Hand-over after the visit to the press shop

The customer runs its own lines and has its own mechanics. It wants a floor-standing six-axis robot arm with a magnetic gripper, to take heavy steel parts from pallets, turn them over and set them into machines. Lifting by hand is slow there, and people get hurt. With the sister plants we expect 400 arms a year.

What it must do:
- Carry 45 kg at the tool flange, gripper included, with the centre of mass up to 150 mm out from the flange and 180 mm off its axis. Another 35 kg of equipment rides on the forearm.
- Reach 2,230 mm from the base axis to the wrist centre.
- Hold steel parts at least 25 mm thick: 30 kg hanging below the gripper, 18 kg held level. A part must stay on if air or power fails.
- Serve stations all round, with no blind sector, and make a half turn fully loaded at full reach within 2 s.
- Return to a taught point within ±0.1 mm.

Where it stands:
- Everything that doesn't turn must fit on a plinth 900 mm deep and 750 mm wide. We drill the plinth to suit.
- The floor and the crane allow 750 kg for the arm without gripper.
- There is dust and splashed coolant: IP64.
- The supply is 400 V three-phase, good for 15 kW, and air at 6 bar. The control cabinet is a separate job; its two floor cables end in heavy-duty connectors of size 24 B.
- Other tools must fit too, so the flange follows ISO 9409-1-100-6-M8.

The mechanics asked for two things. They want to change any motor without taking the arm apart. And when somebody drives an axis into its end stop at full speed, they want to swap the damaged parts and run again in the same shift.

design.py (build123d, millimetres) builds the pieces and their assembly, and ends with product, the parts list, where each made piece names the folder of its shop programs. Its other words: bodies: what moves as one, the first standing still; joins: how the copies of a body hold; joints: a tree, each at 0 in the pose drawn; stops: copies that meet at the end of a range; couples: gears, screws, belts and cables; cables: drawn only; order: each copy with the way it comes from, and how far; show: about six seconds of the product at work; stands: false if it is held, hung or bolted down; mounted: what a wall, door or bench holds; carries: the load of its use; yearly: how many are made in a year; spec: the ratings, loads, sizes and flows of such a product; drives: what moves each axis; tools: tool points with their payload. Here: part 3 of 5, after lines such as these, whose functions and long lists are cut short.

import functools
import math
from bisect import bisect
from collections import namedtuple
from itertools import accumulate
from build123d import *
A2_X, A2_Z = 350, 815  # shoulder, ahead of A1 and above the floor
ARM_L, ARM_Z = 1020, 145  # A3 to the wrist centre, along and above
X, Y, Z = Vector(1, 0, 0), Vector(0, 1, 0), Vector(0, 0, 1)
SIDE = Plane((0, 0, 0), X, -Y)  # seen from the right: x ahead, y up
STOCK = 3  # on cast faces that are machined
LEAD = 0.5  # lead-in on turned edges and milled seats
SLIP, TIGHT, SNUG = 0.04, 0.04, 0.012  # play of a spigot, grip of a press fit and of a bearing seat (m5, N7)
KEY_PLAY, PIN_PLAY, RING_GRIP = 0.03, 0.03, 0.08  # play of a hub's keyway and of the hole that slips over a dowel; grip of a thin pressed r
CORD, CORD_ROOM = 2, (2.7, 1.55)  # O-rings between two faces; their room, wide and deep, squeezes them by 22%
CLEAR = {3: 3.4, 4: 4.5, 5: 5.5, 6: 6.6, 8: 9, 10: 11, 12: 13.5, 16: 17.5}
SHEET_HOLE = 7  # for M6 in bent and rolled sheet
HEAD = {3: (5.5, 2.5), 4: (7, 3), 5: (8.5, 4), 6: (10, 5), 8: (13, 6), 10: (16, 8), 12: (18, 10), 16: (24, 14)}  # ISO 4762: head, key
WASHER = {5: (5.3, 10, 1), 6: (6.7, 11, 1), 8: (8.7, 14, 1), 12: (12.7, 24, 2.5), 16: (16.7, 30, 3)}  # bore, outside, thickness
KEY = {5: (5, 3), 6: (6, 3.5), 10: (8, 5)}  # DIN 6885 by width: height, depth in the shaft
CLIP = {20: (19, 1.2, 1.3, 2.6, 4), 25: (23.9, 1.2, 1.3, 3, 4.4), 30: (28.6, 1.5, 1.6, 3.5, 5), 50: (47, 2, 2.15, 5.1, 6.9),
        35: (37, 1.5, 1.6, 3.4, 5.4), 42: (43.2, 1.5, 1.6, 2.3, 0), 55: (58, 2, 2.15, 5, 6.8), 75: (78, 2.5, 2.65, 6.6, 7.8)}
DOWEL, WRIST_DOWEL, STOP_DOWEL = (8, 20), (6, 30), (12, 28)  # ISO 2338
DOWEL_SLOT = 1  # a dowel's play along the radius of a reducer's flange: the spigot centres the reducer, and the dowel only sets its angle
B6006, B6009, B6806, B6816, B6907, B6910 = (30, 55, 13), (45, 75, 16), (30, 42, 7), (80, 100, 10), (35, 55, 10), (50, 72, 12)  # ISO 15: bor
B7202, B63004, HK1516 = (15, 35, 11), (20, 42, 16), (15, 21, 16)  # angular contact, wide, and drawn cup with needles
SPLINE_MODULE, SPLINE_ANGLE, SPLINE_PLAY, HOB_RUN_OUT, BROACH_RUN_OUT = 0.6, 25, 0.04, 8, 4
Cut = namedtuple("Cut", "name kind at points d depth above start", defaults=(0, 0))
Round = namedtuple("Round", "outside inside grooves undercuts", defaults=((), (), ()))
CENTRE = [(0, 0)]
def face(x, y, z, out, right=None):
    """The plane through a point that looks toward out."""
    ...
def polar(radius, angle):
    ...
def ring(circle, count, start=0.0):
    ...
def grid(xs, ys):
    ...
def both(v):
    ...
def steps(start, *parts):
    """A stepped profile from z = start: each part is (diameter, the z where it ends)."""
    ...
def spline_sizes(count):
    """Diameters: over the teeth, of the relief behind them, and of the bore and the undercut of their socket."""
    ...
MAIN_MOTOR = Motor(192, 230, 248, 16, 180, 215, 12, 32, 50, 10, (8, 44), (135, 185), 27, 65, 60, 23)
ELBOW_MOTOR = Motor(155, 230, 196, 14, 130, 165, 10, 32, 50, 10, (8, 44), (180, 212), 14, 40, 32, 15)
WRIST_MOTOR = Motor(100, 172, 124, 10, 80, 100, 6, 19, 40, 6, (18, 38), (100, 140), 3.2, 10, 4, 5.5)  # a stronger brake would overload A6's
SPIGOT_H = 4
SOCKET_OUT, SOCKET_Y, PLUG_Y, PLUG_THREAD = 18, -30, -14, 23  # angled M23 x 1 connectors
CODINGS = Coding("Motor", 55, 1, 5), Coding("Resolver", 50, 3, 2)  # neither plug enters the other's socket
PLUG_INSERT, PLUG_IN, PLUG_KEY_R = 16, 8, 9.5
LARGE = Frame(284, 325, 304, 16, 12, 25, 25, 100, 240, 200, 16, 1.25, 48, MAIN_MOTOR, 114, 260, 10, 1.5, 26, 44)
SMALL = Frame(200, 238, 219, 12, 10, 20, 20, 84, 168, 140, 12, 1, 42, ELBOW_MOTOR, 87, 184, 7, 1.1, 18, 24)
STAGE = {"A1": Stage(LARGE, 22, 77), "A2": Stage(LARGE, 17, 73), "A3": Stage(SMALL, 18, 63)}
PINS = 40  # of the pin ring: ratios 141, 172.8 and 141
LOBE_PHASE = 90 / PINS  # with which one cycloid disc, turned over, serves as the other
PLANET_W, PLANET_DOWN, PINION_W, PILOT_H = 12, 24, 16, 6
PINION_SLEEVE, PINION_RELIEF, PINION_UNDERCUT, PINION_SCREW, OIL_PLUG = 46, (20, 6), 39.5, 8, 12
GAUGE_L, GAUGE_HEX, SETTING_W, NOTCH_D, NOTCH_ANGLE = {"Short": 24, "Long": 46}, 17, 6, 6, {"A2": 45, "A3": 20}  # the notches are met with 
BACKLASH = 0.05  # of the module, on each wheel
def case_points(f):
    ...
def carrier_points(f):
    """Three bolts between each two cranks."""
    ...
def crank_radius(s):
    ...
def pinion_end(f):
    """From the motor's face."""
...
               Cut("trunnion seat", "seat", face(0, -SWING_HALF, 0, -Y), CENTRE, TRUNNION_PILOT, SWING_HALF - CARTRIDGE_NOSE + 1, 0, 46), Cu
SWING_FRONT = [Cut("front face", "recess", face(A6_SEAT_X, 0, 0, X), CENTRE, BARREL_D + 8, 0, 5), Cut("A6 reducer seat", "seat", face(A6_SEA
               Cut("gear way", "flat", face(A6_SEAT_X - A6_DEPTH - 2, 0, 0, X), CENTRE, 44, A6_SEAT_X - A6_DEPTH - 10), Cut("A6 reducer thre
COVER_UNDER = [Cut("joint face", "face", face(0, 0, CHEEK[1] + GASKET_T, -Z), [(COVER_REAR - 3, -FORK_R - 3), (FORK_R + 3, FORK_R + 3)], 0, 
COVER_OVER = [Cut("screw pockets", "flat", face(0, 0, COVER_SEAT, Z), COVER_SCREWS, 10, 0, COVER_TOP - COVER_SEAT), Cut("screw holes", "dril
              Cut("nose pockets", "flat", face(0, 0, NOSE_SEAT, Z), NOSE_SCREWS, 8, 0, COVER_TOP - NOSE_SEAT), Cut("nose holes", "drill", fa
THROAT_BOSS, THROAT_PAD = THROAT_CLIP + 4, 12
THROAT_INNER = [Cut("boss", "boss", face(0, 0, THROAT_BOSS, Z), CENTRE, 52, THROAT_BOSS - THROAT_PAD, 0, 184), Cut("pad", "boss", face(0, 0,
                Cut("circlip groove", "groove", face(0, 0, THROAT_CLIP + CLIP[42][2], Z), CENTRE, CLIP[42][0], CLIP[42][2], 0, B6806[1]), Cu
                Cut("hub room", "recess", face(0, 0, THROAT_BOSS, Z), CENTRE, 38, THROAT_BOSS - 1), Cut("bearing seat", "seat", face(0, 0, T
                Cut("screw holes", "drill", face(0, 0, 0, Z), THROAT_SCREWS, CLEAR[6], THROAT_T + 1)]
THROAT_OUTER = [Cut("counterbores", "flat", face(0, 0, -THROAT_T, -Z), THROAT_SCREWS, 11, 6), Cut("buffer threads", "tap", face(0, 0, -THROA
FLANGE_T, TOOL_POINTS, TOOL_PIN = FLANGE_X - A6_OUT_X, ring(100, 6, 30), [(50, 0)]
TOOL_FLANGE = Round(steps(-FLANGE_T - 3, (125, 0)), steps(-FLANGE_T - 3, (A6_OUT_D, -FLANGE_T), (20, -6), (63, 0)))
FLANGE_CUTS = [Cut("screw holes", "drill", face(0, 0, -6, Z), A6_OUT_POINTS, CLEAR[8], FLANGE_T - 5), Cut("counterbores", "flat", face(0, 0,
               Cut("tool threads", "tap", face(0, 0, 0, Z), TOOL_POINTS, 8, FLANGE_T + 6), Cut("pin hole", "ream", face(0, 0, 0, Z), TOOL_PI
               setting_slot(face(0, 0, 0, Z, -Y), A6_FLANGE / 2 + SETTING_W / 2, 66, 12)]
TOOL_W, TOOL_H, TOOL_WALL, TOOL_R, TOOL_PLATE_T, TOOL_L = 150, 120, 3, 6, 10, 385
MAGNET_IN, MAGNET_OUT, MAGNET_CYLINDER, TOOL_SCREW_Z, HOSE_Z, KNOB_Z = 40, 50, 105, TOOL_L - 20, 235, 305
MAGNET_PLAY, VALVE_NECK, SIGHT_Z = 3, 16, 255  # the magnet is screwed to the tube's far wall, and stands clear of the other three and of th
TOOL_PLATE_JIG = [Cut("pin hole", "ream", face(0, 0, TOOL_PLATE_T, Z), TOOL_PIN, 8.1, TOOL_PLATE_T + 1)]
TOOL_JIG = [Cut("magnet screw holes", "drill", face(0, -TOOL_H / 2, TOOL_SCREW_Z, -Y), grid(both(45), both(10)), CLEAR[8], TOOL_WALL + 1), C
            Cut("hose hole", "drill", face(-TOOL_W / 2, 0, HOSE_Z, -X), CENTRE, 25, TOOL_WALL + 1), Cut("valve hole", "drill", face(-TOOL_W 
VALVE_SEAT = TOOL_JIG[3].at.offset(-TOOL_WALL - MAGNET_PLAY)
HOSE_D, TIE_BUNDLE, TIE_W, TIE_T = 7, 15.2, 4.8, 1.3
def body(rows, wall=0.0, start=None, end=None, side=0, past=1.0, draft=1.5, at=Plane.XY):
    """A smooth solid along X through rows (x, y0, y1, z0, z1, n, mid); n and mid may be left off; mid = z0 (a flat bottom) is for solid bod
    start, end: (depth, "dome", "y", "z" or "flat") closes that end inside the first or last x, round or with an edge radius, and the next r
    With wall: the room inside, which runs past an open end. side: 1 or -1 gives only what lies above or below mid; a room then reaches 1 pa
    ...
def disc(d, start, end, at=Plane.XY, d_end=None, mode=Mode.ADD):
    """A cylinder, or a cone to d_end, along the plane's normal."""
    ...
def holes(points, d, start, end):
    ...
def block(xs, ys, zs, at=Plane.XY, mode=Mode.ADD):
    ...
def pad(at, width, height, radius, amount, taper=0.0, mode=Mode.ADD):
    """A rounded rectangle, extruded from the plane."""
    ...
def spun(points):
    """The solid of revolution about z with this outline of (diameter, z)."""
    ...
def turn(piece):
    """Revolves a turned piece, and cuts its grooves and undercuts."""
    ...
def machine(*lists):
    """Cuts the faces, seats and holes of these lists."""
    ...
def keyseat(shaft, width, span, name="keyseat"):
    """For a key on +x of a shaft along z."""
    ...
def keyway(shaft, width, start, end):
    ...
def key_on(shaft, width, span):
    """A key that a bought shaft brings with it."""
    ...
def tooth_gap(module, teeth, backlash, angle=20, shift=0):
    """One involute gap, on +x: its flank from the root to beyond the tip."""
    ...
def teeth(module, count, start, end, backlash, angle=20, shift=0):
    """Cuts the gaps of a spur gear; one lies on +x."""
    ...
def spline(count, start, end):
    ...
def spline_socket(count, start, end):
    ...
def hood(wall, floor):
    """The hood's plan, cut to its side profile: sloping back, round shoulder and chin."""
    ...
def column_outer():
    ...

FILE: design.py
@functools.cache
def column_room():
    shoulder, motor_z = face(A2_X, 0, A2_Z, Y), A1_SEAT_Z + LARGE.motor_at + STOCK
    motor_y = A2_SEAT_Y + LARGE.motor_at + STOCK
    with BuildPart() as room:
        add(hood(COLUMN_WALL, PLATE_Z[1]))
        disc(2 * SHOULDER_R - 4, -150, 250, shoulder, mode=Mode.SUBTRACT)
        disc(A1_BOSS_D, PLATE_Z[0], motor_z, mode=Mode.SUBTRACT)
        disc(MOTOR_OPENING + 4, motor_z + 6, 930, d_end=MOTOR_OPENING - 8)
        block((PIN_BLOCK_X - PIN_BLOCK[0] / 2, A2_X + 60), both(PIN_BLOCK[1] / 2), (PLATE_Z[0], PIN_Z[1] + 18), mode=Mode.SUBTRACT)
        pad(face(STOP_R + 10, 0, PLATE_Z[0], Z), PIN_SLOT + 20, PIN_SLOT, 10, PIN_SEAT_Z - PLATE_Z[0])
        for side, span in ((-1, (90, 145)), (1, (170, 235))):
            disc(SIDE_HOLE_D, *span, face(SIDE_HOLE[0], 0, SIDE_HOLE[1], Y * side))
        block((150, 285), (55, 150), (665, 800))  # window for A2's leads
        add(shoulder.location * spun([(0, -130), (LARGE.body - 2 * STOCK, -130), (LARGE.body - 2 * STOCK, A2_SEAT_Y + LARGE.spigot), (MAIN_MOTOR.spigot - 2 * STOCK, A2_SEAT_Y + LARGE.spigot),
                                      (MAIN_MOTOR.spigot - 2 * STOCK, motor_y), (SHOULDER_BORE - 16, motor_y), (SHOULDER_BORE, motor_y + 8), (SHOULDER_BORE, 240), (0, 240)]))
        add(spun([(0, PLATE_Z[0] - 40), (LARGE.flange + 11, PLATE_Z[0] - 40), (LARGE.flange + 13, PLATE_Z[0]), (LARGE.flange + 13, A1_SEAT_Z - STOCK), (LARGE.body - 2 * STOCK, A1_SEAT_Z - STOCK),
                  (LARGE.body - 2 * STOCK, A1_SEAT_Z + LARGE.spigot), (MAIN_MOTOR.spigot - 2 * STOCK, A1_SEAT_Z + LARGE.spigot), (MAIN_MOTOR.spigot - 2 * STOCK, motor_z + 10), (0, motor_z + 10)]))
        pad(face(sum(SLOT_X) / 2, 0, PLATE_Z[0] - 30, Z), SLOT_X[1] - SLOT_X[0], SLOT_W, 16, PORTAL_TOP - PLATE_Z[0] + 30)  # cable slot and portal
        block((TAIL_X - 10, SLOT_X[0] + 20), (5, 70), (PLATE_Z[0] - 30, PLATE_Z[1] + 10))  # the harness slides in from the rim
    return room.part


def make_column():
    with BuildPart() as column:
        add(column_outer())
        add(column_room(), mode=Mode.SUBTRACT)
        machine(COLUMN_UNDER, COLUMN_TOP, COLUMN_RIGHT, COLUMN_LEFT, COLUMN_JIG, COLUMN_THREADS)
    return column.part


def make_stop_pin():
    with BuildPart() as pin:
        turn(STOP_PIN)
        machine(PIN_JIG)
    return pin.part


@functools.cache
def lock_flat():
    start, end = -LOCK_W / 2, LOCK_L + 8
    with BuildSketch() as flat:
        with Locations(((start + end) / 2, 0)):
            RectangleRounded(end - start, LOCK_W, 6)
        RegularPolygon(GAUGE_HEX / 2 + 0.2, 6, major_radius=False, mode=Mode.SUBTRACT)
        with Locations((LOCK_L, 0)):
            Circle(CLEAR[5] / 2, mode=Mode.SUBTRACT)
    return flat.sketch


def make_gauge_lock_plate():
    with BuildPart() as plate:
        extrude(lock_flat(), LOCK_T, dir=Z)
    return plate.part


COVER_LEGS = (COVER_X - TAIL_X, COVER_Z - PLATE_Z[0])  # inside the bend
COVER_HOLES = ([(COVER_LEGS[0] - 10, y) for _, y in COLUMN_TOP[-1].points], [(COVER_Z - sum(PLATE_Z) / 2, y) for y, _ in COLUMN_JIG[-1].points])


def make_cable_cover():
    """The origin lies in the inner corner of the bend."""
    with BuildPart() as cover:
        block((-COVER_T, COVER_LEGS[0]), both(COVER_W / 2 + 2), (-COVER_LEGS[1], COVER_T))
        fillet(cover.edges().filter_by(Axis.Y).group_by(Axis.Z)[-1].sort_by(Axis.X)[0], 2 * COVER_T)
        pad(face(100, -COVER_W, -100, Y), 200, 200, COVER_T, 2 * COVER_W, mode=Mode.SUBTRACT)
        for along, y in COVER_HOLES[0]:
            disc(SHEET_HOLE, -1, 3, face(along, y, 0, Z), mode=Mode.SUBTRACT)
        for down, y in COVER_HOLES[1]:
            disc(SHEET_HOLE, -1, 3, face(0, y, -down, -X), mode=Mode.SUBTRACT)
    return cover.part

# ================================================================ link arm
@functools.cache
def link_outer(stock=0):
    with BuildPart() as link:
        add(body(LINK_ROWS, start=(A2_HUB_R, "z"), end=(A3_HUB_R, "z"), draft=4))
        for at in LINK_CLAMP_AT:
            pad(at.offset(-24), *CLAMP_PAD, 10, 24 + stock, 3)
        pad(A2_LUG_AT.offset(A2_BUFFER_Y - LINK_IN - 8), *A2_LUG, 6, LINK_IN - A2_BUFFER_Y + 8 + ARM_BUFFER[0] / 2 + 1)
        for z, length, width in LUG_RIB:
            with BuildSketch(face(LUG_RIB_X + length / 2, LUG_RIB_Y, z, Z)):
                RectangleRounded(length, width, 6)
        loft()
        for at in A3_BUFFER_AT:
            notch = ARM_BUFFER[0] + 6
            pad(Plane(at.origin - at.z_dir * 16 - Z * 18, at.z_dir, Z), 32, notch, 5, 40)
            disc(notch, 0, ARM_BUFFER[1], at, mode=Mode.SUBTRACT)
            block((-notch, 0), both(notch / 2), (0, ARM_BUFFER[1]), at, Mode.SUBTRACT)
        for at in LINK_GAUGE_AT:
            disc(30, -12, 0, at, 26)
    return link.part


@functools.cache
def link_rooms():
    """The hollow with both outer openings, and the recess for each reducer."""
    with BuildPart() as room:
        add(body(LINK_CORE))
        for h in HUBS.values():
            disc(h.skirt + 30, 100, h.floor + STOCK + 4, face(h.x, 0, 0, Z), mode=Mode.SUBTRACT)
            floor = h.floor + STOCK
            add(Pos(h.x, 0) * spun([(0, floor), (h.opening - 6, floor), (h.opening + 2, floor + 4), (h.opening - 2, 335), (0, 335)]))
    step = LINK_OUT - PILOT_H
    return [room.part, *(Pos(h.x, 0) * spun([(0, 100), (h.skirt - 2, 100), (h.skirt, LINK_IN - 2), (h.skirt, step - 4), (h.skirt - 8, step), (h.frame.carrier * 0.66, step),
                                             (h.frame.carrier * 0.6, LINK_OUT + 6), (0, LINK_OUT + 6)]) for h in HUBS.values())]


def make_link_arm():
    with BuildPart() as link:
        add(link_outer())
        add(link_rooms(), mode=Mode.SUBTRACT)
        machine(LINK_INNER, LINK_OUTER, LINK_PADS, LINK_JIG)
    return link.part


# ================================================================ forearm
@functools.cache
def forearm_outer():
    with BuildPart() as arm:
        add(body(ARM_ROWS, at=SIDE))
        with BuildSketch(face(ARM_REAR - 5, 0, BACK_Z, X)) as flange:  # it stands 2 proud at the parting line, for draft
            half = [(-BACK_W / 2, -BACK_H / 2), (0, -BACK_H / 2 - 2), (BACK_W / 2, -BACK_H / 2)]
            Polygon(*half, *((-x, -y) for x, y in half), align=None)
            fillet([v for v in flange.vertices() if abs(v.X) > 1], BACK_R)
        extrude(amount=31)
        disc(ARM_D, -24, 5, face(ARM_FRONT, 0, ARM_Z, X))
        disc(SMALL.flange + 16, -70, STOCK, A3_SEAT, SMALL.flange + 12)
        disc(76, -50, STOCK, SLEEVE_FACE, 70)
        disc(PORT_COVER_D + 10, -10, STOCK, PORT_FACE, PORT_COVER_D + 8)
        for x, _ in DECK_BOLTS[:2]:
            pad(face(x, 0, DECK_Z - 20, Z), 36, 120, 10, 20 + STOCK)
        with BuildSketch(SIDE):
            Polygon(*KEEL, align=None)
        extrude(amount=26, both=True, taper=2)
    return arm.part


@functools.cache
def forearm_rooms():
    """The hollow round the shafts, and the pocket for A3's motor and reducer."""
    along, left = face(0, 0, ARM_Z, X), face(0, 0, 0, Y)
    motor_y, wall_y = A3_SEAT_Y + SMALL.motor_at + STOCK, A3_SEAT_Y + SMALL.spigot + 6
    with BuildPart() as room:
        add(body(ARM_ROWS, ARM_WALL, at=SIDE))
        block((ARM_REAR - 20, ARM_REAR + 24), both(200), (-200, 300), mode=Mode.SUBTRACT)
        block((ARM_FRONT - NOSE_T, ARM_FRONT + 20), both(200), (-200, 300), mode=Mode.SUBTRACT)
        disc(A3_POCKET + 22, -150, 150, left, mode=Mode.SUBTRACT)
        disc(SMALL.flange + 14, -150, motor_y, left, mode=Mode.SUBTRACT)
        block((-70, 70), both(150), (-160, -60), mode=Mode.SUBTRACT)
        disc(70, -46, 10, SLEEVE_FACE, mode=Mode.SUBTRACT)
        for x, _ in DECK_BOLTS[:2]:
            block((x - 14, x + 14), both(56), (DECK_Z - 26, DECK_Z), mode=Mode.SUBTRACT)
        disc(100, *WEB_X, along, mode=Mode.SUBTRACT)  # boss of the A4 shaft's bearing, on two webs
        block((WEB_X[0] + 5, WEB_X[1] - 5), both(8), (-160, 260), mode=Mode.SUBTRACT)
        for start, end in ((WEB_X[0] - 5, TUBE_X[0]), (TUBE_X[1], ARM_FRONT + 50)):
            disc(66, start, end, along)
        for start, end in ((TUBE_X[0], WEB_X[1] + 5), (ARM_FRONT - NOSE_T - 5, TUBE_X[1])):  # seats of the guard tube
            disc(TUBE_D - 2 * STOCK, start, end, along)
        pad(face(ARM_REAR - 50, 0, BACK_Z, X), BACK_W - 2 * BACK_RIM, BACK_H - 2 * BACK_RIM - 4, 40, 78)
    pocket = left.location * spun([(0, -150), (SMALL.body - 8, -150), (SMALL.body - 2 * STOCK, wall_y), (ELBOW_MOTOR.spigot - 2 * STOCK, wall_y), (ELBOW_MOTOR.spigot - 2 * STOCK, motor_y),
                                   (A3_POCKET, motor_y), (A3_POCKET + 2, 0), (A3_POCKET + 1, 90), (A3_POCKET - 1, 140), (0, 140)])
    return [room.part, pocket]


def make_forearm():
    with BuildPart() as arm:
        add(forearm_outer())
        add(forearm_rooms(), mode=Mode.SUBTRACT)
        machine(ARM_RIGHT, ARM_LEFT, ARM_BACK, ARM_NOSE, ARM_TOP, ARM_THREADS)
    return arm.part


def make_guard_tube():
    with BuildPart() as tube:
        with BuildSketch(Plane.XY.offset(TUBE_X[0])):
            Circle(TUBE_D / 2)
            Circle(TUBE_D / 2 - TUBE_WALL, mode=Mode.SUBTRACT)
        extrude(amount=TUBE_X[1] - TUBE_X[0])
    return tube.part


def make_motor_plate():
    with BuildPart() as plate:
        pad(face(0, BACK_Z, 0, Z), BACK_W, BACK_H, BACK_R, BACK_T)
        machine(BACK_CUTS)
    return plate.part


def make_valve_plate():
    length, middle = DECK_X[1] - DECK_X[0], sum(DECK_X) / 2
    with BuildPart() as deck:
        block(DECK_X, both(DECK_W / 2), (DECK_T - DECK_DROP, DECK_T))
        fillet(deck.edges().filter_by(Axis.X).group_by(Axis.Z)[-1], 2 * DECK_T)
        pad(face(middle - length, 0, -50, X), DECK_W - 2 * DECK_T, 100, DECK_T, 2 * length, mode=Mode.SUBTRACT)
        with Locations([(x, y, DECK_T) for x, y in DECK_BOLTS]):
            Hole(CLEAR[8] / 2, DECK_T)
        machine(DECK_JIG)
    return deck.part


def make_port_cover():
    with BuildPart() as cover:
        turn(PORT_COVER)
        machine(PORT_COVER_CUTS)
    return cover.part


def make_stop_sleeve():
    with BuildPart() as sleeve:
        turn(SLEEVE)
    return sleeve.part


def make_extension():
    with BuildPart() as extension:
        turn(EXTENSION._replace(inside=()))
        add(spun([(0, EXTENSION_CORE[0][1]), *EXTENSION_CORE, (0, EXTENSION_CORE[-1][1])]), mode=Mode.SUBTRACT)
        machine([EXTENSION_SEAT], EXTENSION_REAR, EXTENSION_FRONT)
    return extension.part


EXTENSION_SEAT = Cut("wrist seat", "seat", face(0, 0, EXTENSION_L, Z), CENTRE, WRIST_PILOT, PILOT_H)


def shaft_keyseat(s):
    return keyseat(s.d, s.key, s.key_at)


def ground_lengths(axis):
    """Diameter, from and to: the spline's blank, which on the A5 tube goes on to slide in the steady; the seat; the needles' raceway."""
    s, (start, end) = SHAFTS[axis], RELIEF_X[axis]
    tip, seat, hub = spline_sizes(s.teeth)[0], s.d + SNUG, s.ends[1] - 40
    if axis == "A6":
        return [(tip, s.ends[0], start), (seat, hub, s.ends[1]), (HK1516[0], end, hub)]
    return [(tip, STEADY_X - 6 if axis == "A5" else end, s.ends[1]), (seat, s.ends[0], SHOULDER_X[axis] + SUPPORT_RING[axis][2])]


@functools.cache
def long_shaft(axis):
    s, floor = SHAFTS[axis], RELIEF_X[axis]
    with BuildPart() as shaft:
        disc(s.bar, *s.ends)
        chamfer(shaft.edges().filter_by(GeomType.CIRCLE), END_CHAMFER)
        if s.bore:
            disc(s.bore, *s.ends, mode=Mode.SUBTRACT)
        with BuildSketch(Plane.XZ):
            with Locations((spline_sizes(s.teeth)[1] / 2 + RELIEF_R, sum(floor) / 2)):
                SlotCenterToCenter(HOB_RUN_OUT, 2 * RELIEF_R, rotation=90)
        revolve(axis=Axis.Z, mode=Mode.SUBTRACT)
        for d, start, end in ground_lengths(axis):
            add(spun([(d, start), (d, end), (s.bar + 2, end), (s.bar + 2, start)]), mode=Mode.SUBTRACT)
        spline(s.teeth, *SPLINE_X[axis])
        machine([shaft_keyseat(s)], NEEDLE_JIG if axis == "A5" else [])
    return shaft.part


def make_extension_shaft():
    with BuildPart() as shaft:
        turn(EXTENSION_SHAFT)
        spline_socket(SHAFTS["A4"].teeth, BELL_X[0], SHAFTS["A4"].ends[1])
        spline(SHAFTS["A4"].teeth, *HUB_SPLINE_X)
    return shaft.part


def make_a4_shaft():
    return long_shaft("A4")


def make_a5_shaft():
    return long_shaft("A5")


def make_a6_shaft():
    return long_shaft("A6")


def belt_grooves(count, start, end):
    teeth(PULLEY_MODULE, count, start, end, PULLEY_PLAY, PULLEY_ANGLE, PULLEY_SHIFT)


def pulley(piece, axis, cuts):
    with BuildPart() as wheel:
        turn(piece)
        machine(cuts)
        belt_grooves(PULLEY_TEETH, 0, PULLEY_FACE)
        keyway(SHAFTS[axis].d, SHAFTS[axis].key, -RIM_SEAT, piece.outside[-1][1])
    return wheel.part


def make_a4_pulley():
    return pulley(A4_PULLEY, "A4", A4_PULLEY_JIG)


def make_a5_pulley():
    return pulley(A5_PULLEY, "A5", A5_PULLEY_JIG)


def make_motor_pulley():
    with BuildPart() as wheel:
        turn(MOTOR_PULLEY)
        belt_grooves(PULLEY_TEETH, MOTOR_TEETH[0], MOTOR_PULLEY_L)
        keyway(WRIST_MOTOR.shaft, WRIST_MOTOR.key, 0, MOTOR_PULLEY.undercuts[0][1])
    return wheel.part


def pinion(axis):
    s = STAGE[axis]
    f, end = s.frame, pinion_end(s.frame)
    with BuildPart() as part:
        turn(pinion_round(s))
        teeth(f.module, s.pinion, end - PINION_W, end, BACKLASH * f.module)
        keyway(f.motor.shaft, f.motor.key, 0, f.motor.key_at[1] + 2)
    return part.part


def make_a1_pinion():
    return pinion("A1")


def make_a2_pinion():
    return pinion("A2")


def make_a3_pinion():
    return pinion("A3")


# ================================================================ wrist
def make_input_housing():
    with BuildPart() as housing:
        turn(INPUT_HOUSING)
        machine(INPUT_FRONT, INPUT_REAR)
    return housing.part


def make_seal_ring():
    with BuildPart() as guard:
        turn(GUARD)
        machine(GUARD_CUTS, GUARD_REAR)
    return guard.part


def make_wear_sleeve():
    with BuildPart() as sleeve:
        turn(WEAR_SLEEVE)
    return sleeve.part


def make_a4_hub():
    with BuildPart() as hub:
        turn(A4_HUB)
        machine(A4_HUB_CUTS)
        spline_socket(SHAFTS["A4"].teeth, -HUB_L, 0)
    return hub.part


@functools.cache
def fork_outer():
    with BuildPart() as fork:
        with BuildSketch(SIDE) as side:
            Circle(FORK_R + FORK_DRAFT)
            with Locations((FORK_BODY / 2, 0)):
                Rectangle(-FORK_BODY, 2 * (FORK_R + FORK_DRAFT))
            chamfer(side.vertices().group_by(Axis.X)[0], 6)
        extrude(amount=CHEEK[1] + 4, both=True, taper=1)
        disc(SEAL[0] + 2 * STOCK, FORK_REAR - 8, FORK_BODY + 1, face(0, 0, 0, X))
    return fork.part


@functools.cache
def fork_room():
    """The gap between the cheeks, and the bevel gears' room."""
    with BuildPart() as room:
        block((THROAT + 2, FORK_R + 40), both(CHEEK[0]), both(FORK_R + 25))
        floor, boss = FORK_REAR + FORK_WALL + 2, QUILL_BEARING + 4
        add(face(0, 0, 0, X).location * spun([(0, FORK_REAR - 40), (48, FORK_REAR - 40), (48, boss), (64, boss), (66, floor), (FORK_ROOM, floor), (FORK_ROOM, THROAT + 5), (0, THROAT + 5)]))
    return room.part


def make_fork():
    with BuildPart() as fork:
        add(fork_outer())
        add(fork_room(), mode=Mode.SUBTRACT)
        machine(FORK_BACK, FORK_FRONT, cheek_cuts(1), cheek_cuts(-1), FORK_OIL)
    return fork.part


def cover_outline():
    with BuildSketch() as outline:
        Circle(FORK_R)
        with Locations((COVER_REAR / 2, 0)):
            Rectangle(-COVER_REAR, 2 * FORK_R)
        fillet(outline.vertices().group_by(Axis.X)[0], 16)
    return outline.sketch


def cover_room():
    """Round the belt and both flanges."""
    with BuildSketch() as room:
        with Locations((COVER_REAR / 2 + 6, 0)):
            RectangleRounded(-COVER_REAR - 12, 104, 16)
        Circle(A5_FLANGE / 2 + 2)
    return room.sketch


@functools.cache
def cover_hollow():
    rim, roof = Plane.XY.offset(CHEEK[1] + GASKET_T - STOCK), COVER_TOP - COVER_WALL
    outline = rim * cover_room()
    with BuildPart() as hollow:
        extrude(outline, roof - rim.origin.Z, dir=Z, taper=2)
    return hollow.part


@functools.cache
def cover_casting():
    rim, hollow = Plane.XY.offset(CHEEK[1] + GASKET_T - STOCK), cover_hollow()
    with BuildPart() as cover:
        extrude(rim * cover_outline(), COVER_TOP - rim.origin.Z, dir=Z, taper=2)
        fillet(cover.edges().group_by(Axis.Z)[-1], 6)
        add(hollow, mode=Mode.SUBTRACT)
    return cover.part


def make_side_cover():
    with BuildPart() as cover:
        add(cover_casting())
        machine(COVER_UNDER, COVER_OVER)
    return cover.part


@functools.cache
def gasket_flat():
    outline, room = cover_outline(), cover_room()
    with BuildSketch() as flat:
        add(outline)
        add(room, mode=Mode.SUBTRACT)
        with Locations(COVER_SCREWS):
            Circle(CLEAR[5] / 2, mode=Mode.SUBTRACT)
        with Locations(NOSE_SCREWS):
            Circle(CLEAR[4] / 2, mode=Mode.SUBTRACT)
    return flat.sketch


def make_cover_gasket():
    with BuildPart() as gasket:
        extrude(gasket_flat(), GASKET_SHEET, dir=Z)
    return gasket.part


def make_throat_cover():
    with BuildPart() as cover:
        pad(face(0, 0, -THROAT_T, Z), *THROAT_SIZE, 10, THROAT_T + THROAT_BOSS)
        machine(THROAT_INNER, THROAT_OUTER)
    return cover.part


@functools.cache
def swing_casting():
    with BuildPart() as swing:
        side = SWING_HALF + STOCK
        add(face(0, 0, 0, Y).location * spun([(0, -side), (2 * SWING_R - 3, -side), (2 * SWING_R, 0), (2 * SWING_R - 3, side), (0, side)]))
        disc(BARREL_D, 0, A6_SEAT_X + 4, face(0, 0, 0, X))
    return swing.part

def make_swing_housing():
    with BuildPart() as swing:
        add(swing_casting())
        machine(SWING_LEFT, SWING_RIGHT, SWING_FRONT, SWING_OIL)
    return swing.part


CROSS_CUTS = [keyseat(15, 5, span) for span in CROSS_KEYS]
QUILL_CUTS = [keyseat(30, 6, QUILL_KEY)]
QUILL_SPLINE = (QUILL_REAR, QUILL.undercuts[0][1])


def make_cross_shaft():
    with BuildPart() as shaft:
        turn(CROSS_SHAFT)
        machine(CROSS_CUTS, CROSS_JIG)
    return shaft.part


def make_idler_pin():
    with BuildPart() as pin:
        turn(IDLER_PIN)
        machine(IDLER_CUTS)
    return pin.part


def make_quill():
    with BuildPart() as quill:
        turn(QUILL)
        machine(QUILL_CUTS)
        spline_socket(SHAFTS["A5"].teeth, *QUILL_SPLINE)
    return quill.part


def make_cartridge():
    with BuildPart() as cartridge:
        turn(CARTRIDGE)
        machine(CARTRIDGE_CUTS)
    return cartridge.part


def make_trunnion():
    with BuildPart() as trunnion:
        turn(TRUNNION)
        machine(TRUNNION_CUTS)
    return trunnion.part


def make_tool_flange():
    with BuildPart() as flange:
        turn(TOOL_FLANGE)
        machine(FLANGE_CUTS)
    return flange.part


# ================================================================ gripper
@functools.cache
def tool_plate_flat():
    with BuildSketch() as flat:
        RectangleRounded(TOOL_W, TOOL_H, TOOL_R)
        with Locations(TOOL_POINTS):
            Circle(CLEAR[8] / 2, mode=Mode.SUBTRACT)
    return flat.sketch


def make_gripper_plate():
    with BuildPart() as plate:
        extrude(tool_plate_flat(), TOOL_PLATE_T, dir=Z)
        machine(TOOL_PLATE_JIG)
    return plate.part


def make_gripper_tube():
    with BuildPart() as tube:
        with BuildSketch(Plane.XY.offset(TOOL_PLATE_T)):
            RectangleRounded(TOOL_W, TOOL_H, TOOL_R)
            RectangleRounded(TOOL_W - 2 * TOOL_WALL, TOOL_H - 2 * TOOL_WALL, TOOL_R - TOOL_WALL, mode=Mode.SUBTRACT)
        extrude(amount=TOOL_L - TOOL_PLATE_T)
        machine(TOOL_JIG)
    return tube.part


# ================================================================ bought parts
@functools.cache
def screw(d, length):
    """ISO 4762."""
    with BuildPart() as part:
        add(spun([(0, -length), (0.85 * d, -length), (d, 0.075 * d - length), (d, 0), (HEAD[d][0], 0), (HEAD[d][0], 0.9 * d), (HEAD[d][0] - 0.2 * d, d), (0, d)]))
        with BuildSketch(Plane.XY.offset(d)):
            RegularPolygon(HEAD[d][1] / 2, 6, major_radius=False)
        extrude(amount=-0.55 * d, mode=Mode.SUBTRACT)
    return part.part


@functools.cache
def set_screw(d, length):
    """ISO 4026."""
    with BuildPart() as part:
        add(spun([(0, -length), (0.7 * d, -length), (d, 0.15 * d - length), (d, 0), (0, 0)]))
        with BuildSketch():
            RegularPolygon(d / 4, 6, major_radius=False)
        extrude(amount=-0.6 * d, mode=Mode.SUBTRACT)
    return part.part


@functools.cache
def make_end_screw():
    """ISO 10642."""
    d, length = END_SCREW
    with BuildPart() as part:
        add(spun([(0, -length), (0.8 * d, -length), (d, 0.1 * d - length), (d, -0.62 * d), (2.24 * d, 0), (0, 0)]))
        with BuildSketch():
            RegularPolygon(1.25, 6, major_radius=False)
        extrude(amount=-0.45 * d, mode=Mode.SUBTRACT)
    return part.part


@functools.cache
def make_end_washer():
    (outside, thick), d = END_WASHER, END_SCREW[0]
    with BuildPart() as part:
        disc(outside, -thick, 0)
        with Locations(Plane.XY):
            CounterSinkHole(CLEAR[d] / 2, 1.12 * d, thick, 90)
    return part.part


@functools.cache
def shim(bore, outside, thick=SHIM):
    with BuildPart() as part:
        with BuildSketch():
            Circle(outside / 2 - 0.05)
            Circle(bore / 2 + 0.03, mode=Mode.SUBTRACT)
        extrude(amount=thick)
    return part.part


@functools.cache
def make_needle_bearing():
    bore, outside, width = HK1516
    with BuildPart() as part:
        turn(Round(steps(0, (outside, width)), steps(0, (bore + 1, width))))
        with PolarLocations((bore + NEEDLE_PLAY) / 2 + 1, 20):
            add(Solid.make_cylinder(1, width - 4, Plane.XY.offset(2)))
    return part.part


@functools.cache
def key(width, length):
    """DIN 6885 A, standing on z = 0, its length along x."""
    with BuildPart() as part:
        with BuildSketch():
            SlotOverall(length, width)
        extrude(amount=KEY[width][0])
    return part.part


@functools.cache
def circlip(size):
    groove, thick, _, width, lug = CLIP[size]
    sense = 1 if groove < size else -1
    with BuildPart() as part:
        add(spun([(groove, 0), (groove + 2 * sense * width, 0), (groove + 2 * sense * width, thick), (groove, thick)]))
        if lug:
            r = (groove + sense * (lug + 0.2)) / 2
            eyes = [polar(r, s * math.degrees(math.asin((size / 12 + 0.4 * lug) / r))) for s in both(1)]
            for x, y in eyes:
                disc(lug - 0.2, 0, thick, face(x, y, 0, Z))
            holes(eyes, 0.4 * lug, 0, thick)
        block((0, size), both(size / 12), (-1, thick + 1), mode=Mode.SUBTRACT)
    return part.part


@functools.cache
def bearing_ring(size, outer, sealed):
    """One ring of a ball bearing; the outer one carries the seals, the inner one the balls."""
    bore, outside, width = size
    section, middle = outside - bore, (bore + outside) / 2
    land, lip = bore + 0.3 * section, outside - 0.3 * section
    with BuildPart() as part:
        if outer:
            seal, race = [(lip, 0.3), (land + 0.4, 0.3), (land + 0.4, 0.9), (lip, 0.9)], 0.3 * width - 0.03
            half = [(outside, 0.3), (outside - 0.6, 0), (lip, 0), *seal * sealed, (lip, race), (lip + 0.1 * section, race)]
            add(spun([*half, *((d, width - z) for d, z in half[::-1])]))
        else:
            add(spun([(bore + 0.6, 0), (land, 0), (land, 0.3 * width), (middle + 0.28 * section, 0.3 * width), (middle + 0.28 * section, 0.7 * width), (land, 0.7 * width), (land, width),
                      (bore + 0.6, width), (bore, width - 0.3), (bore, 0.3)]))
    return part.part


@functools.cache
def o_ring(middle, cord):
    with BuildPart() as part:
        Torus(middle / 2, cord / 2)
    return part.part


@functools.cache
def box_ring(width, height):
    """An O-ring as it lies round the step of a box's rim."""
    inset = CORD_ROOM[0] - CORD / 2
    with BuildPart() as part:
        with BuildSketch(mode=Mode.PRIVATE) as line:
            RectangleRounded(width - 2 * inset, height - 2 * inset, BOX_R - inset)
        path = line.sketch.wires()[0]
        with BuildSketch(Plane(path @ 0, z_dir=path % 0)):
            Circle(CORD / 2)
        sweep(path=path)
    return part.part


@functools.cache
def washer(size):
    bore, outside, thick = WASHER[size]
    with BuildPart() as part:
        add(spun([(bore, 0), (outside, 0), (outside, thick), (bore, thick)]))
    return part.part


def motor_rooms(m):
    """Diameter, start and end of rotor, brake and resolver."""
    return (0.55 * m.square, -0.55 * m.length, -m.flange - 8), (0.7 * m.square, -0.8 * m.length, -0.62 * m.length), (52, -m.length + 8, -m.length + 28)


def plug_insert(coding, at, play, mode):
    """A plug's contact carrier with its keys, or the room for it."""
    span = 12 - PLUG_IN - play, 12
    disc(PLUG_INSERT + 2 * play, *span, at, mode=mode)
    for k in range(coding.keys):
        block((0, PLUG_KEY_R + play), both(coding.key_w / 2 + play), span, Plane(at.location * Rot(0, 0, k * 360 / coding.keys)), mode)


@functools.cache
def motor_housing(m):
    """With its stator winding. The flange's face is z = 0, the shaft points to +z, the connectors lie on +x."""
    half, cap = m.square / 2, -0.72 * m.length
    with BuildPart() as motor:
        with BuildSketch():
            Rectangle(m.square, m.square)
            Circle(m.corner / 2, mode=Mode.INTERSECT)
            with Locations(ring(m.circle, 4, 45)):
                Circle(CLEAR[m.screw] / 2, mode=Mode.SUBTRACT)
        extrude(amount=-m.flange)
        disc(m.spigot - SLIP, 0, SPIGOT_H)
        for start, end, inset in ((-m.flange, cap + 2, 1), (cap + 2, cap, 3), (cap, 14 - m.length, 1), (14 - m.length, -m.length, 0.08 * m.square)):
            with BuildSketch(Plane.XY.offset(start)):
                RectangleRounded(m.square - 2 * inset, m.square - 2 * inset, 4)
                with Locations(ring(m.square * math.sqrt(2), 4, 45)):  # room for the screws
                    Circle(half * math.sqrt(2) - m.circle / 2 + 1.05 * m.screw + inset + 2, mode=Mode.SUBTRACT)
            extrude(amount=end - start)
        for z, coding in zip(m.sockets, CODINGS):
            at = face(half + SOCKET_OUT, PLUG_Y, -z, Y)
            pad(face(half - 2, SOCKET_Y, -z, X), 28, 28, 6, SOCKET_OUT + 15)
            disc(PLUG_THREAD, SOCKET_Y - PLUG_Y, 12, at)
            plug_insert(coding, at, 0.1, Mode.SUBTRACT)
        (rotor, r0, r1), *others = motor_rooms(m)
        disc(rotor + 1, r0 - 0.5, r1 + 0.5, mode=Mode.SUBTRACT)
        for room in others:
            disc(*room, mode=Mode.SUBTRACT)
        disc(m.shaft + 6.6, 8 - m.length, SPIGOT_H, mode=Mode.SUBTRACT)
    return motor.part


@functools.cache
def motor_rotor(m, hollow=False):
    with BuildPart() as rotor:
        disc(m.shaft + 6, 10 - m.length, 13 if hollow else SPIGOT_H)
        disc(*motor_rooms(m)[0])
        if hollow:
            floor = SHAFTS["A6"].ends[0] - END_GAP - MOTOR_FACE
            disc(A6_SOCKET, floor, 13, mode=Mode.SUBTRACT)
            disc(A6_SOCKET, 11, 13, d_end=A6_SOCKET + 4, mode=Mode.SUBTRACT)
            spline_socket(SHAFTS["A6"].teeth, floor, 13)
        else:
            disc(m.shaft, 0, m.shaft_l)
            key_on(m.shaft, m.key, m.key_at)
            disc(PINION_SCREW, m.shaft_l - 18, m.shaft_l, mode=Mode.SUBTRACT)
    return rotor.part


@functools.cache
def motor_part(m, which):
    """1: the spring-applied brake, 2: the resolver."""
    with BuildPart() as part:
        d, start, end = motor_rooms(m)[which]
        add(spun([(m.shaft + 6.6, start), (d, start), (d, end - 8), (d - 6, end - 8), (d - 6, end - 4), (d, end - 4), (d, end), (m.shaft + 6.6, end)]))
    return part.part


@functools.cache
def motor_plug(coding):
    end = coding.length
    with BuildPart() as plug:
        add(spun([(PLUG_THREAD, 0), (26, 0), (27, 1), (27, 18), (24, 19), (24, end - 13), (21, end - 12), (21, end - 2), (17, end), (0, end), (0, 12), (PLUG_THREAD, 12)]))
        plug_insert(coding, Plane.XY, 0, Mode.ADD)
    return plug.part


def main_bearings(f):
    return -f.spigot + 5, f.face - 40


def disc_room(f):
    """Start, middle and end of the cycloid discs, between the main bearings."""
    start, end = main_bearings(f)[0] + 20, main_bearings(f)[1] - 4
    return start, (start + end) / 2, end


def posts(f, play=0.0):
    """The section of the three posts that join the carrier's halves."""
    bolts = carrier_points(f)
    with BuildSketch() as outline:
        for k in (0, 3, 6):
            SlotArc(Edge.make_three_point_arc(*bolts[k:k + 3]), 1.5 * f.bolt + 2 * play)
    return outline.sketch


@functools.cache
def reducer_case(axis):
    """With its ring of pins. It is ordered with the slot for the dowel, and for A2 and A3 with the zeroing notch."""
    f = STAGE[axis].frame
    start, _, end = disc_room(f)
    with BuildPart() as case:
        turn(Round(steps(-f.spigot, (f.body - SLIP, 0), (f.flange, f.flange_t), (f.body, f.face - PILOT_H - 2)), steps(-f.spigot, (f.carrier + 1, f.face - PILOT_H - 2)), [(f.body - 4, -14, -10.7)]))
        for z in main_bearings(f):
            disc(f.carrier + 20, z, z + 16, mode=Mode.SUBTRACT)
        disc(f.carrier + 20, f.face - 20, f.face - 10, mode=Mode.SUBTRACT)
        with BuildSketch(Plane.XY.offset(start)):
            Circle(f.pin_circle / 2)
            with PolarLocations(f.pin_circle / 2, PINS):
                Circle(f.pin / 2, mode=Mode.SUBTRACT)
        extrude(amount=end - start, mode=Mode.SUBTRACT)
        with Locations(Plane.XY.offset(f.flange_t)):
            with Locations(case_points(f)):
                Hole(CLEAR[f.screw] / 2, f.flange_t)
        with BuildSketch():
            with Locations((f.circle / 2, 0)):
                SlotOverall(DOWEL[0] + DOWEL_SLOT, DOWEL[0] + PIN_PLAY)
        extrude(amount=f.flange_t, mode=Mode.SUBTRACT)
        if axis in NOTCH_ANGLE:
            out = Vector(*polar(1, NOTCH_ANGLE[axis]))
            machine([Cut("zeroing notch", "drill", Plane(out * f.body / 2 + Z * (f.face - LINK_OUT + LINK_PARTING), Z, out), CENTRE, NOTCH_D, 0)])
    return case.part


@functools.cache
def reducer_bearing(f):
    with BuildPart() as part:
        add(spun([(f.carrier + 0.6, 0), (f.carrier + 20, 0), (f.carrier + 20, 16), (f.carrier + 14, 16), (f.carrier + 14, 13), (f.carrier + 7, 13), (f.carrier + 7, 16), (f.carrier + 0.6, 16)]))
    return part.part


@functools.cache
def lip_seal(shaft, outside, width):
    """Its open side faces the oil, at z = 0."""
    t = (outside - shaft) / 10
    with BuildPart() as seal:
        add(spun([(outside, 0), (outside, width), (shaft + t, width), (shaft, 0.3 * width), (shaft + 2.5 * t, 0.2 * width), (shaft + 3 * t, width - t), (outside - 2 * t, width - t), (outside - 2 * t, 0)]))
    return seal.part


@functools.cache
def reducer_carrier(axis):
    s = STAGE[axis]
    f, floor = s.frame, s.frame.face - PLANET_DOWN - 2
    start, _, end = disc_room(f)
    with BuildPart() as carrier:
        turn(Round(steps(-f.spigot, (f.carrier - SLIP, f.face)), steps(-f.spigot, (PINION_SLEEVE + 4, f.motor.shaft_l + 16 - f.motor_at), (36, f.face))))
        disc(f.body, start, end, mode=Mode.SUBTRACT)
        extrude(Plane.XY.offset(start) * posts(f), end - start, dir=Z)
        for x, y in ring(2 * crank_radius(s), 3):
            disc(f.module * (s.planet + 2) + 3, floor, f.face, face(x, y, 0, Z), mode=Mode.SUBTRACT)
            disc(f.crank + 0.1, -f.spigot + 6, floor, face(x, y, 0, Z), mode=Mode.SUBTRACT)
        add(spun([(f.carrier - 10.4, f.face), (f.carrier - 10.4, f.face - 2), (f.carrier - 3.8, f.face - 2), (f.carrier - 3.8, f.face)]), mode=Mode.SUBTRACT)
        holes(carrier_points(f), f.bolt, f.face - 2 * f.bolt, f.face)
    return carrier.part


@functools.cache
def reducer_crank(axis):
    """A crankshaft with its spur gear and its two eccentrics."""
    s = STAGE[axis]
    f, start = s.frame, s.frame.face - PLANET_DOWN
    with BuildPart() as crank:
        disc(f.module * (s.planet + 2), start, start + PLANET_W)
        teeth(f.module, s.planet, start, start + PLANET_W, BACKLASH * f.module)
        disc(f.crank, -f.spigot + 6.3, start + PLANET_W + 3)
        low, middle, high = disc_room(f)
        disc(f.cam, low + 2, middle - 2, face(f.throw, 0, 0, Z))
        disc(f.cam, middle + 2, high - 2, face(-f.throw, 0, 0, Z))
    return crank.part


@functools.cache
def cycloid_disc(axis):
    """One lobe less than the ring has pins."""
    s = STAGE[axis]
    f, count = s.frame, 8 * (PINS - 1)
    start, middle, _ = disc_room(f)

    def flank(angle):
        pin, crank = Vector(*polar(f.pin_circle / 2, LOBE_PHASE + angle)), Vector(*polar(f.throw, PINS * angle))
        return pin - crank - (pin - crank * PINS).normalized() * (f.pin / 2 + 0.1)

    with BuildPart() as part:
        extrude(Face(Wire([Edge.make_spline([flank(k * 360 / count) for k in range(count)], periodic=True)])), middle - start - 0.6, dir=Z)
        extrude(posts(f, f.throw + 0.5), middle - start, dir=Z, mode=Mode.SUBTRACT)
        holes(CENTRE, PINION_SLEEVE + 2 * f.throw + 2, 0, middle - start)
        holes(ring(2 * crank_radius(s), 3), f.cam + 0.1, 0, middle - start)
    return part.part


def make_a4_reducer_case():
    with BuildPart() as case:
        turn(Round(steps(-A4_DEPTH, (A4_BODY - SLIP, 0), (A4_FLANGE, A4_FLANGE_T), (A4_BODY - SLIP, A4_OUT - 1)), steps(-A4_DEPTH, (56, 2), (A4_OUT_D + 1, A4_OUT - 1)), (),
                   [(A4_RACE_D + 0.8, A4_RACE_Z[0] - 0.1, A4_RACE_Z[1] + 0.1)]))
        holes(A4_CASE_POINTS, CLEAR[6], 0, A4_FLANGE_T)
        with BuildSketch():
            with Locations(A4_PIN):
                SlotOverall(WRIST_DOWEL[0] + DOWEL_SLOT, WRIST_DOWEL[0] + PIN_PLAY, rotation=A4_PIN_ANGLE)
        extrude(amount=A4_FLANGE_T, mode=Mode.SUBTRACT)
    return case.part


def make_a4_reducer_output():
    with BuildPart() as output:
        turn(Round(steps(2.3, (A4_OUT_D, A4_OUT)), steps(2.3, (56, A4_OUT - 5), (A4_PILOT, A4_OUT))))
        holes(A4_OUT_POINTS, 6, A4_OUT - A4_OUT_THREAD, A4_OUT)
    return output.part


def make_a4_wave_generator():
    with BuildPart() as shaft:
        turn(Round(steps(A4_INPUT_Z, (A4_INPUT_D - SLIP, -A4_DEPTH - 0.4), (55.2, A4_RACE_Z[0]), (A4_RACE_D, A4_RACE_Z[1]), (55.2, A4_OUT - 6)), steps(A4_INPUT_Z, (A4_BORE, A4_OUT - 6))))
        holes(A4_INPUT_POINTS, 4, A4_INPUT_Z, A4_INPUT_Z + A4_INPUT_THREAD)
    return shaft.part


def make_a5_reducer_case():
    with BuildPart() as case:
        turn(Round(steps(A5_OUT + 4, (A5_BODY - SLIP, CHEEK[1]), (A5_FLANGE, CHEEK[1] + A5_FLANGE_T)), steps(A5_OUT + 4, (A5_CARRIER + 0.6, CHEEK[1] + A5_FLANGE_T))))
        holes(A5_CASE_POINTS, CLEAR[5], CHEEK[1], CHEEK[1] + A5_FLANGE_T)
    return case.part


def make_a5_reducer_carrier():
    with BuildPart() as carrier:
        turn(Round(steps(A5_OUT, (A5_CARRIER - SLIP, A5_TOP)), steps(A5_OUT, (20.5, A5_TOP))))
        holes(A5_OUT_POINTS, CLEAR[8], A5_OUT, A5_TOP)
        holes(A5_OUT_POINTS, 14, A5_TOP - 9, A5_TOP)
        holes(CENTRE, 28.1, A5_OUT + 11.9, A5_OUT + 28.1)
    return carrier.part


def make_a5_reducer_shaft():
    with BuildPart() as shaft:
        turn(Round(steps(A5_OUT + 2, (20, A5_OUT + 12), (28, A5_OUT + 28), (20, SIDE_Z), (15 + SNUG, CROSS_ENDS[1]))))
        key_on(15, 5, CROSS_KEYS[1])
        holes(CENTRE, END_SCREW[0], CROSS_ENDS[1] - END_THREAD, CROSS_ENDS[1])
    return shaft.part


def make_a6_reducer_case():
    with BuildPart() as case:
        turn(Round(steps(A6_SEAT_X - A6_DEPTH, (A6_BODY - SLIP, A6_SEAT_X), (A6_FLANGE, A6_SEAT_X + A6_FLANGE_T), (A6_BODY, A6_OUT_X - 4)), steps(A6_SEAT_X - A6_DEPTH, (20.5, A6_SEAT_X - 3.3), (A6_OUT_D + 0.6, A6_OUT_X - 4))))
        holes(A6_CASE_POINTS, CLEAR[5], A6_SEAT_X, A6_SEAT_X + A6_FLANGE_T)
    return case.part


def make_a6_reducer_output():
    with BuildPart() as output:
        turn(Round(steps(A6_SEAT_X - 3, (A6_OUT_D - SLIP, A6_OUT_X))))
        holes(A6_OUT_POINTS, 8, A6_OUT_X - 17, A6_OUT_X)
    return output.part


def make_a6_reducer_shaft():
    with BuildPart() as shaft:
        turn(Round(steps(CROSS_ENDS[0], (15 + SNUG, MITRE_BACK + SHIM), (20, A6_SEAT_X - 3.5))))
        machine(CROSS_CUTS[:1])
    return shaft.part


@functools.cache
def mitre_gear(size, bore, key_width):
    """The apex is the origin, the hub lies toward +z, a gap, the keyway and the set screw on +x. The quill's gear has a circlip instead. Those with a bore of 15 are counterbored for an end washer."""
    module, width = size
    r, lean = module * MITRE_TEETH / 2, math.sqrt(0.5)
    inner = 1 - width * lean / r
    tip, heel = (2 * (r + module * lean), r - module * lean), (2 * (r - 1.6 * module * lean), r + 1.6 * module * lean)
    hub = steps(heel[1], (45, MITRE_BACK - 5)) if size == MITRE_LARGE else steps(heel[1], (34, FAR_BEARING - APEX), (B6806[0] + SNUG, MITRE_BACK - 3))
    flank = tooth_gap(module, MITRE_TEETH / lean, 0.1 * module)
    flank = [*flank, (flank[-1][0] + module, flank[-1][1])]
    gap = [Vector(r + (h - r / lean) * lean, u, r - (h - r / lean) * lean) for h, u in [*flank, *((h, -u) for h, u in flank[::-1])]]
    with BuildPart() as gear:
        add(spun([(bore, inner * heel[1] + LEAD), (bore + 2 * LEAD, inner * heel[1]), (inner * heel[0], inner * heel[1]), (inner * tip[0], inner * tip[1]), tip, heel, *hub,
                  *steps(hub[-1][1], (bore + 8 + 2 * (bore > 20), MITRE_BACK)), (bore + 2 * LEAD, MITRE_BACK), (bore, MITRE_BACK - LEAD)]))
        with PolarLocations(0, MITRE_TEETH):
            add(Solid.make_loft([Wire.make_polygon([p * k for p in gap]) for k in (inner - 0.05, 1.03)], ruled=True), mode=Mode.SUBTRACT)
        keyway(bore, key_width, 0, MITRE_BACK)
        if bore == 15:
            add(spun([(0, 0), (END_WASHER[0] + 1, 0), (END_WASHER[0] + 1, GEAR_FLOOR), (bore + 2 * LEAD, GEAR_FLOOR), (bore, GEAR_FLOOR + LEAD), (0, GEAR_FLOOR + LEAD)]), mode=Mode.SUBTRACT)
        if bore < 20:
            disc(SET_SCREW[0], 0, MITRE_SET[size][0] + 1, face(0, 0, MITRE_SET[size][1], X), mode=Mode.SUBTRACT)
    return gear.part


def make_pulley_flange():
    flat, flare = PULLEY_OD + 1, RIM_SEAT - RIM_SHEET - 0.1
    with BuildPart() as flange:
        add(spun([(RIM_BORE, 0), (flat, 0), (RIM_D, flare), (RIM_D, flare + RIM_SHEET), (flat, RIM_SHEET), (RIM_BORE, RIM_SHEET)]))
    return flange.part


@functools.cache
def make_side_pulley():
    """Flanged on both sides, and counterbored for the end washer."""
    rim, wide = SIDE_OD / 2, [AT5.tip / 2 + 0.1, AT5.root / 2 + 0.3]
    with BuildPart() as wheel:
        turn(Round(steps(0, (SIDE_OD + 5, RIM_SHEET), (SIDE_OD, SIDE_W - RIM_SHEET), (SIDE_OD + 5, SIDE_W)), steps(0, (15, PULLEY_FLOOR - SIDE_Z), (END_WASHER[0] + 1, SIDE_W))))
        with BuildSketch(Plane.XY.offset(RIM_SHEET)):
            with PolarLocations(0, SIDE_TEETH):
                Polygon((rim - TOOTH_H, -wide[0]), (rim + 0.4, -wide[1]), (rim + 0.4, wide[1]), (rim - TOOTH_H, wide[0]), align=None)
        extrude(amount=SIDE_W - 2 * RIM_SHEET, mode=Mode.SUBTRACT)
        keyway(15, 5, 0, SIDE_W)
    return wheel.part


@functools.cache
def toothed_belt(form, wheel, count, width, turned=0.0, roller=0.0):
    """Round two wheels of so many teeth, one at the origin and one on +x. turned: the angle of the first wheel. roller: the y to which one lifts the teeth in the middle of a span."""
    r, centres = wheel * BELT_PITCH / (2 * math.pi), (count - wheel) * BELT_PITCH / 2
    land, arc, tooth = r + 0.05 - form.under / 2, math.pi * r, ((-form.root / 2, 0), (-form.tip / 2, TOOTH_H), (form.tip / 2, TOOTH_H), (form.root / 2, 0))
    lift, back = max(roller + TOOTH_H + 0.08 - land, 0), land + form.back

    def point(s, out):
        s %= 2 * (centres + arc)
        side, s = (1, s) if s < centres + arc else (-1, s - centres - arc)
        if s < centres:
            x, y = s - centres / 2, out + lift * (side > 0) * (1 - abs(2 * s / centres - 1))
        else:
            x, y = centres / 2 + out * math.sin((s - centres) / r), out * math.cos((s - centres) / r)
        return centres / 2 + side * x, side * y

    with BuildPart() as belt:
        with BuildSketch():
            with Locations((centres / 2, 0)):
                SlotCenterToCenter(centres, 2 * back)
            if lift:
                Polygon((0, back), (centres, back), (centres / 2, back + lift), align=None)
            Polygon(*(point(k * BELT_PITCH + u - math.radians(turned) * r, land - h) for k in range(count) for u, h in tooth), align=None, mode=Mode.SUBTRACT)
        extrude(amount=width / 2, both=True)
    return belt.part


def make_oil_plug():
    with BuildPart() as plug:
        disc(OIL_PLUG, -OIL_PLUG, 0)
        disc(17, 0, 4)
        with BuildSketch(Plane.XY.offset(4)):
            RegularPolygon(3, 6, major_radius=False)
        extrude(amount=-6, mode=Mode.SUBTRACT)
    return plug.part


@functools.cache
def gauge_cartridge(length):
    with BuildPart() as gauge:
        disc(10, 4 - length, 0)
        disc(0.6, -length, 4 - length, d_end=4)  # plunger
        with BuildSketch():
            RegularPolygon(GAUGE_HEX / 2, 6, major_radius=False)
        extrude(amount=6)
        disc(15, 6, 20, d_end=14)
    return gauge.part


def stud_buffer(d, height):
    with BuildPart() as buffer:
        disc(d, 0, height, d_end=d - 5)
        disc(8, -12, 0)
    return buffer.part


def make_ring_buffer():
    with BuildPart() as buffer:
        add(spun([(STOP_ROD_D - 0.4, 0), (28, 0), (40, 6), (40, RING_BUFFER), (STOP_ROD_D - 0.4, RING_BUFFER)]))  # grips the rod
    return buffer.part


def make_earth_lug():
    end = EARTH_LUG_L - EARTH_LUG_B / 2
    with BuildPart() as lug:
        with BuildSketch():
            Circle(EARTH_LUG_B / 2)
            with Locations((EARTH_LUG_B / 4, 0)):
                Rectangle(EARTH_LUG_B / 2 + 0.2, EARTH_LUG_B)
            Circle(EARTH_LUG_HOLE / 2, mode=Mode.SUBTRACT)
        extrude(amount=EARTH_LUG_T)
        with BuildSketch(Plane.YZ.offset(EARTH_LUG_B / 2)):  # the flat palm opens into the tube
            with Locations((0, EARTH_LUG_T / 2)):
                RectangleRounded(EARTH_LUG_B, EARTH_LUG_T, 0.2 * EARTH_LUG_T)
        with BuildSketch(Plane.YZ.offset(end - EARTH_LUG_BARREL)):
            with Locations((0, EARTH_LUG_TUBE / 2)):
                RectangleRounded(EARTH_LUG_TUBE, EARTH_LUG_TUBE, EARTH_LUG_TUBE / 2 - 0.02)  # as good as round
        loft()
        with BuildSketch(Plane.YZ.offset(end - EARTH_LUG_BARREL)):
            with Locations((0, EARTH_LUG_TUBE / 2)):
                Circle(EARTH_LUG_TUBE / 2)
        extrude(amount=EARTH_LUG_BARREL)
        with BuildSketch(Plane.YZ.offset(end)):
            with Locations((0, EARTH_LUG_TUBE / 2)):
                Circle(EARTH_LUG_INNER / 2)
        extrude(amount=-EARTH_LUG_BARREL, mode=Mode.SUBTRACT)
        with Locations((end - EARTH_LUG_BARREL + 1.3, 0, EARTH_LUG_TUBE)):
            Cylinder(0.8, EARTH_LUG_TUBE, mode=Mode.SUBTRACT)  # to see that the wire is home
    return lug.part


def make_lead_bush():
    """Pushed in from inside the box."""
    length = BUSH_X[1] - BUSH_X[0]
    with BuildPart() as bush:
        add(spun([(21, -2), (31, -2), (31, 0), (LEAD_HOLE + 0.6, 0), (LEAD_HOLE + 0.6, length - 2), (LEAD_HOLE - 1, length), (21, length)]))
    return bush.part

def make_conduit_clamp():
    with BuildPart() as clamp:
        pad(Plane.XY, 68, 40, 8, CLAMP_FOOT)
        block(both(15), both(16), (0, CLAMP_UP))
        disc(CONDUIT_D + 16, -15, 15, face(0, 0, CLAMP_UP, X))
        block(both(12), both(9), (CLAMP_UP, CLAMP_UP + CONDUIT_D / 2 + 18))  # latch
        disc(CONDUIT_D, -16, 16, face(0, 0, CLAMP_UP, X), mode=Mode.SUBTRACT)
        holes(CLAMP_SCREWS, CLEAR[6], 0, CLAMP_FOOT)
    return clamp.part


def grommet(hole, wall, *bores):
    """With (x, y, diameter) for each lead. One for several leads is oversize, so that its hole closes it on them."""
    waist = hole + 0.6 * (len(bores) > 1)
    with BuildPart() as part:
        add(spun([(0, 3), (hole + 6, 3), (hole + 8, 0), (waist, 0), (waist, -wall), (hole + 3, -wall), (hole, -wall - 2), (0, -wall - 2)]))
        for x, y, d in bores:
            holes([(x, y)], d, -wall - 2, 3)
    return part.part


def make_conduit_gland():
    with BuildPart() as gland:
        add(spun([(SLEEVE_BORE - 6, -16), (SLEEVE_BORE - 1, -16), (SLEEVE_BORE + 0.2, -14), (SLEEVE_BORE + 0.2, 0), (SLEEVE_D, 0), (SLEEVE_D, 16), (SLEEVE_D - 8, 24),
                  (CONDUIT_D + 2, 24), (CONDUIT_D, 22), (CONDUIT_D, GLAND_FLOOR), (SLEEVE_BORE - 6, GLAND_FLOOR)]))
    return gland.part


def make_standoff():
    with BuildPart() as post:
        with BuildSketch():
            RegularPolygon(2.75, 6, major_radius=False)
        extrude(amount=BOARD_UP)
        disc(3, -6, 0)
        disc(3, BOARD_UP - 6, BOARD_UP, mode=Mode.SUBTRACT)
    return post.part


def socket_housing(side):
    """Surface housing; its leads leave toward the box."""
    w, h, d = SOCKET_BOX
    with BuildPart() as housing:
        pad(Plane.XY, w, h, 8, d - 12)
        pad(Plane.XY, SOCKET_INSERT[0] + 16, SOCKET_INSERT[1] + 16, 6, d)
        for y in both(SOCKET_INSERT[1] / 2 - 22):  # pins of the locking levers
            disc(7, *both(SOCKET_INSERT[0] / 2 + 14), face(0, y, d - 6, X))
        pad(Plane.XY.offset(4), *SOCKET_INSERT, 2, d, mode=Mode.SUBTRACT)
        disc(LEAD_HOLE, 0, w, face(0, side * LEAD_HOLE_Y, LEAD_HOLE_Z, -X), mode=Mode.SUBTRACT)
        holes(SOCKET_SCREWS, CLEAR[5], 0, d)
        holes(SOCKET_SCREWS, 10, d - 18, d)
    return housing.part


def make_motor_insert():
    with BuildPart() as insert:
        pad(Plane.XY.offset(SOCKET_BOX[2] - 14), *SOCKET_INSERT, 2, 16)
        holes(grid((-10, 0, 10), range(-45, 46, 10)), 4, SOCKET_BOX[2] - 6, SOCKET_BOX[2] + 2)
    return insert.part


def make_data_insert():
    with BuildPart() as insert:
        pad(Plane.XY.offset(SOCKET_BOX[2] - 14), *SOCKET_INSERT, 2, 12)
        for y in (-36, 0, 36):
            disc(24, SOCKET_BOX[2] - 2, SOCKET_BOX[2] + 16, face(0, y, 0, Z))
        holes(grid([0], (-36, 0, 36)), 18, SOCKET_BOX[2] + 4, SOCKET_BOX[2] + 16)
    return insert.part


def make_valve_terminal():
    length, width, height = VALVE_BOX
    with BuildPart() as valves:
        pad(Plane.XY, length, width, 3, 20)
        for k in range(5):
            pad(face((k - 2) * 20, 0, 20, Z), 18, width - 6, 2, height - 20 - 6 * (k % 2))
        holes(DECK_JIG[1].points, CLEAR[5], 0, 20)
    return valves.part


def make_pressure_regulator():
    length, width, height = REGULATOR_BOX
    with BuildPart() as regulator:
        pad(Plane.XY, length, width, 3, 20)
        pad(Plane.XY, length - 28, width, 8, height)
        disc(36, 0, 12, face(0, -width / 2, height - 22, -Y))  # gauge
        holes(DECK_JIG[2].points, CLEAR[5], 0, 20)
    return regulator.part


def make_magnet_gripper():
    width, height = TOOL_W - 2 * (TOOL_WALL + MAGNET_PLAY), TOOL_H - 2 * TOOL_WALL - MAGNET_PLAY
    with BuildPart() as magnet:
        pad(face(0, -MAGNET_PLAY / 2, TOOL_L - MAGNET_IN, Z), width, height, TOOL_R, MAGNET_IN)
        chamfer(magnet.edges().group_by(Axis.Z)[0], 2)
        pad(Plane.XY.offset(TOOL_L), TOOL_W - 4, TOOL_H - 4, TOOL_R, MAGNET_OUT - 12)
        pad(Plane.XY.offset(TOOL_L - MAGNET_CYLINDER), width, 70, 8, MAGNET_CYLINDER - MAGNET_IN + 2)  # its air cylinder
        disc(10, -18, 0, VALVE_SEAT, mode=Mode.SUBTRACT)
        for x in both(TOOL_W / 4):  # pole shoes
            pad(face(x, 0, TOOL_L, Z), 56, TOOL_H - 16, 4, MAGNET_OUT)
        for p in TOOL_JIG[0].points:
            disc(8, -20, 0, TOOL_JIG[0].at.shift_origin(TOOL_JIG[0].at.from_local_coords(p)), mode=Mode.SUBTRACT)
    return magnet.part


def make_throttle_valve():
    neck = TOOL_WALL + MAGNET_PLAY + 0.5
    with BuildPart() as valve:
        disc(10, -14, 0)
        disc(VALVE_NECK, 0, neck)
        add(spun([(d, neck + z) for d, z in ((0, 0), (44, 0), (44, 16), (30, 22), (30, 40), (16, 56), (0, 56))]))
    return valve.part


def make_cable_tie():
    with BuildPart() as tie:
        with BuildSketch():
            Circle(TIE_BUNDLE / 2 + TIE_T)
            Circle(TIE_BUNDLE / 2, mode=Mode.SUBTRACT)
        extrude(amount=TIE_W / 2, both=True)
        block((TIE_BUNDLE / 2 + TIE_T / 2, TIE_BUNDLE / 2 + 6), both(3.5), both(TIE_W / 2 + 1.5))  # head
    return tie.part
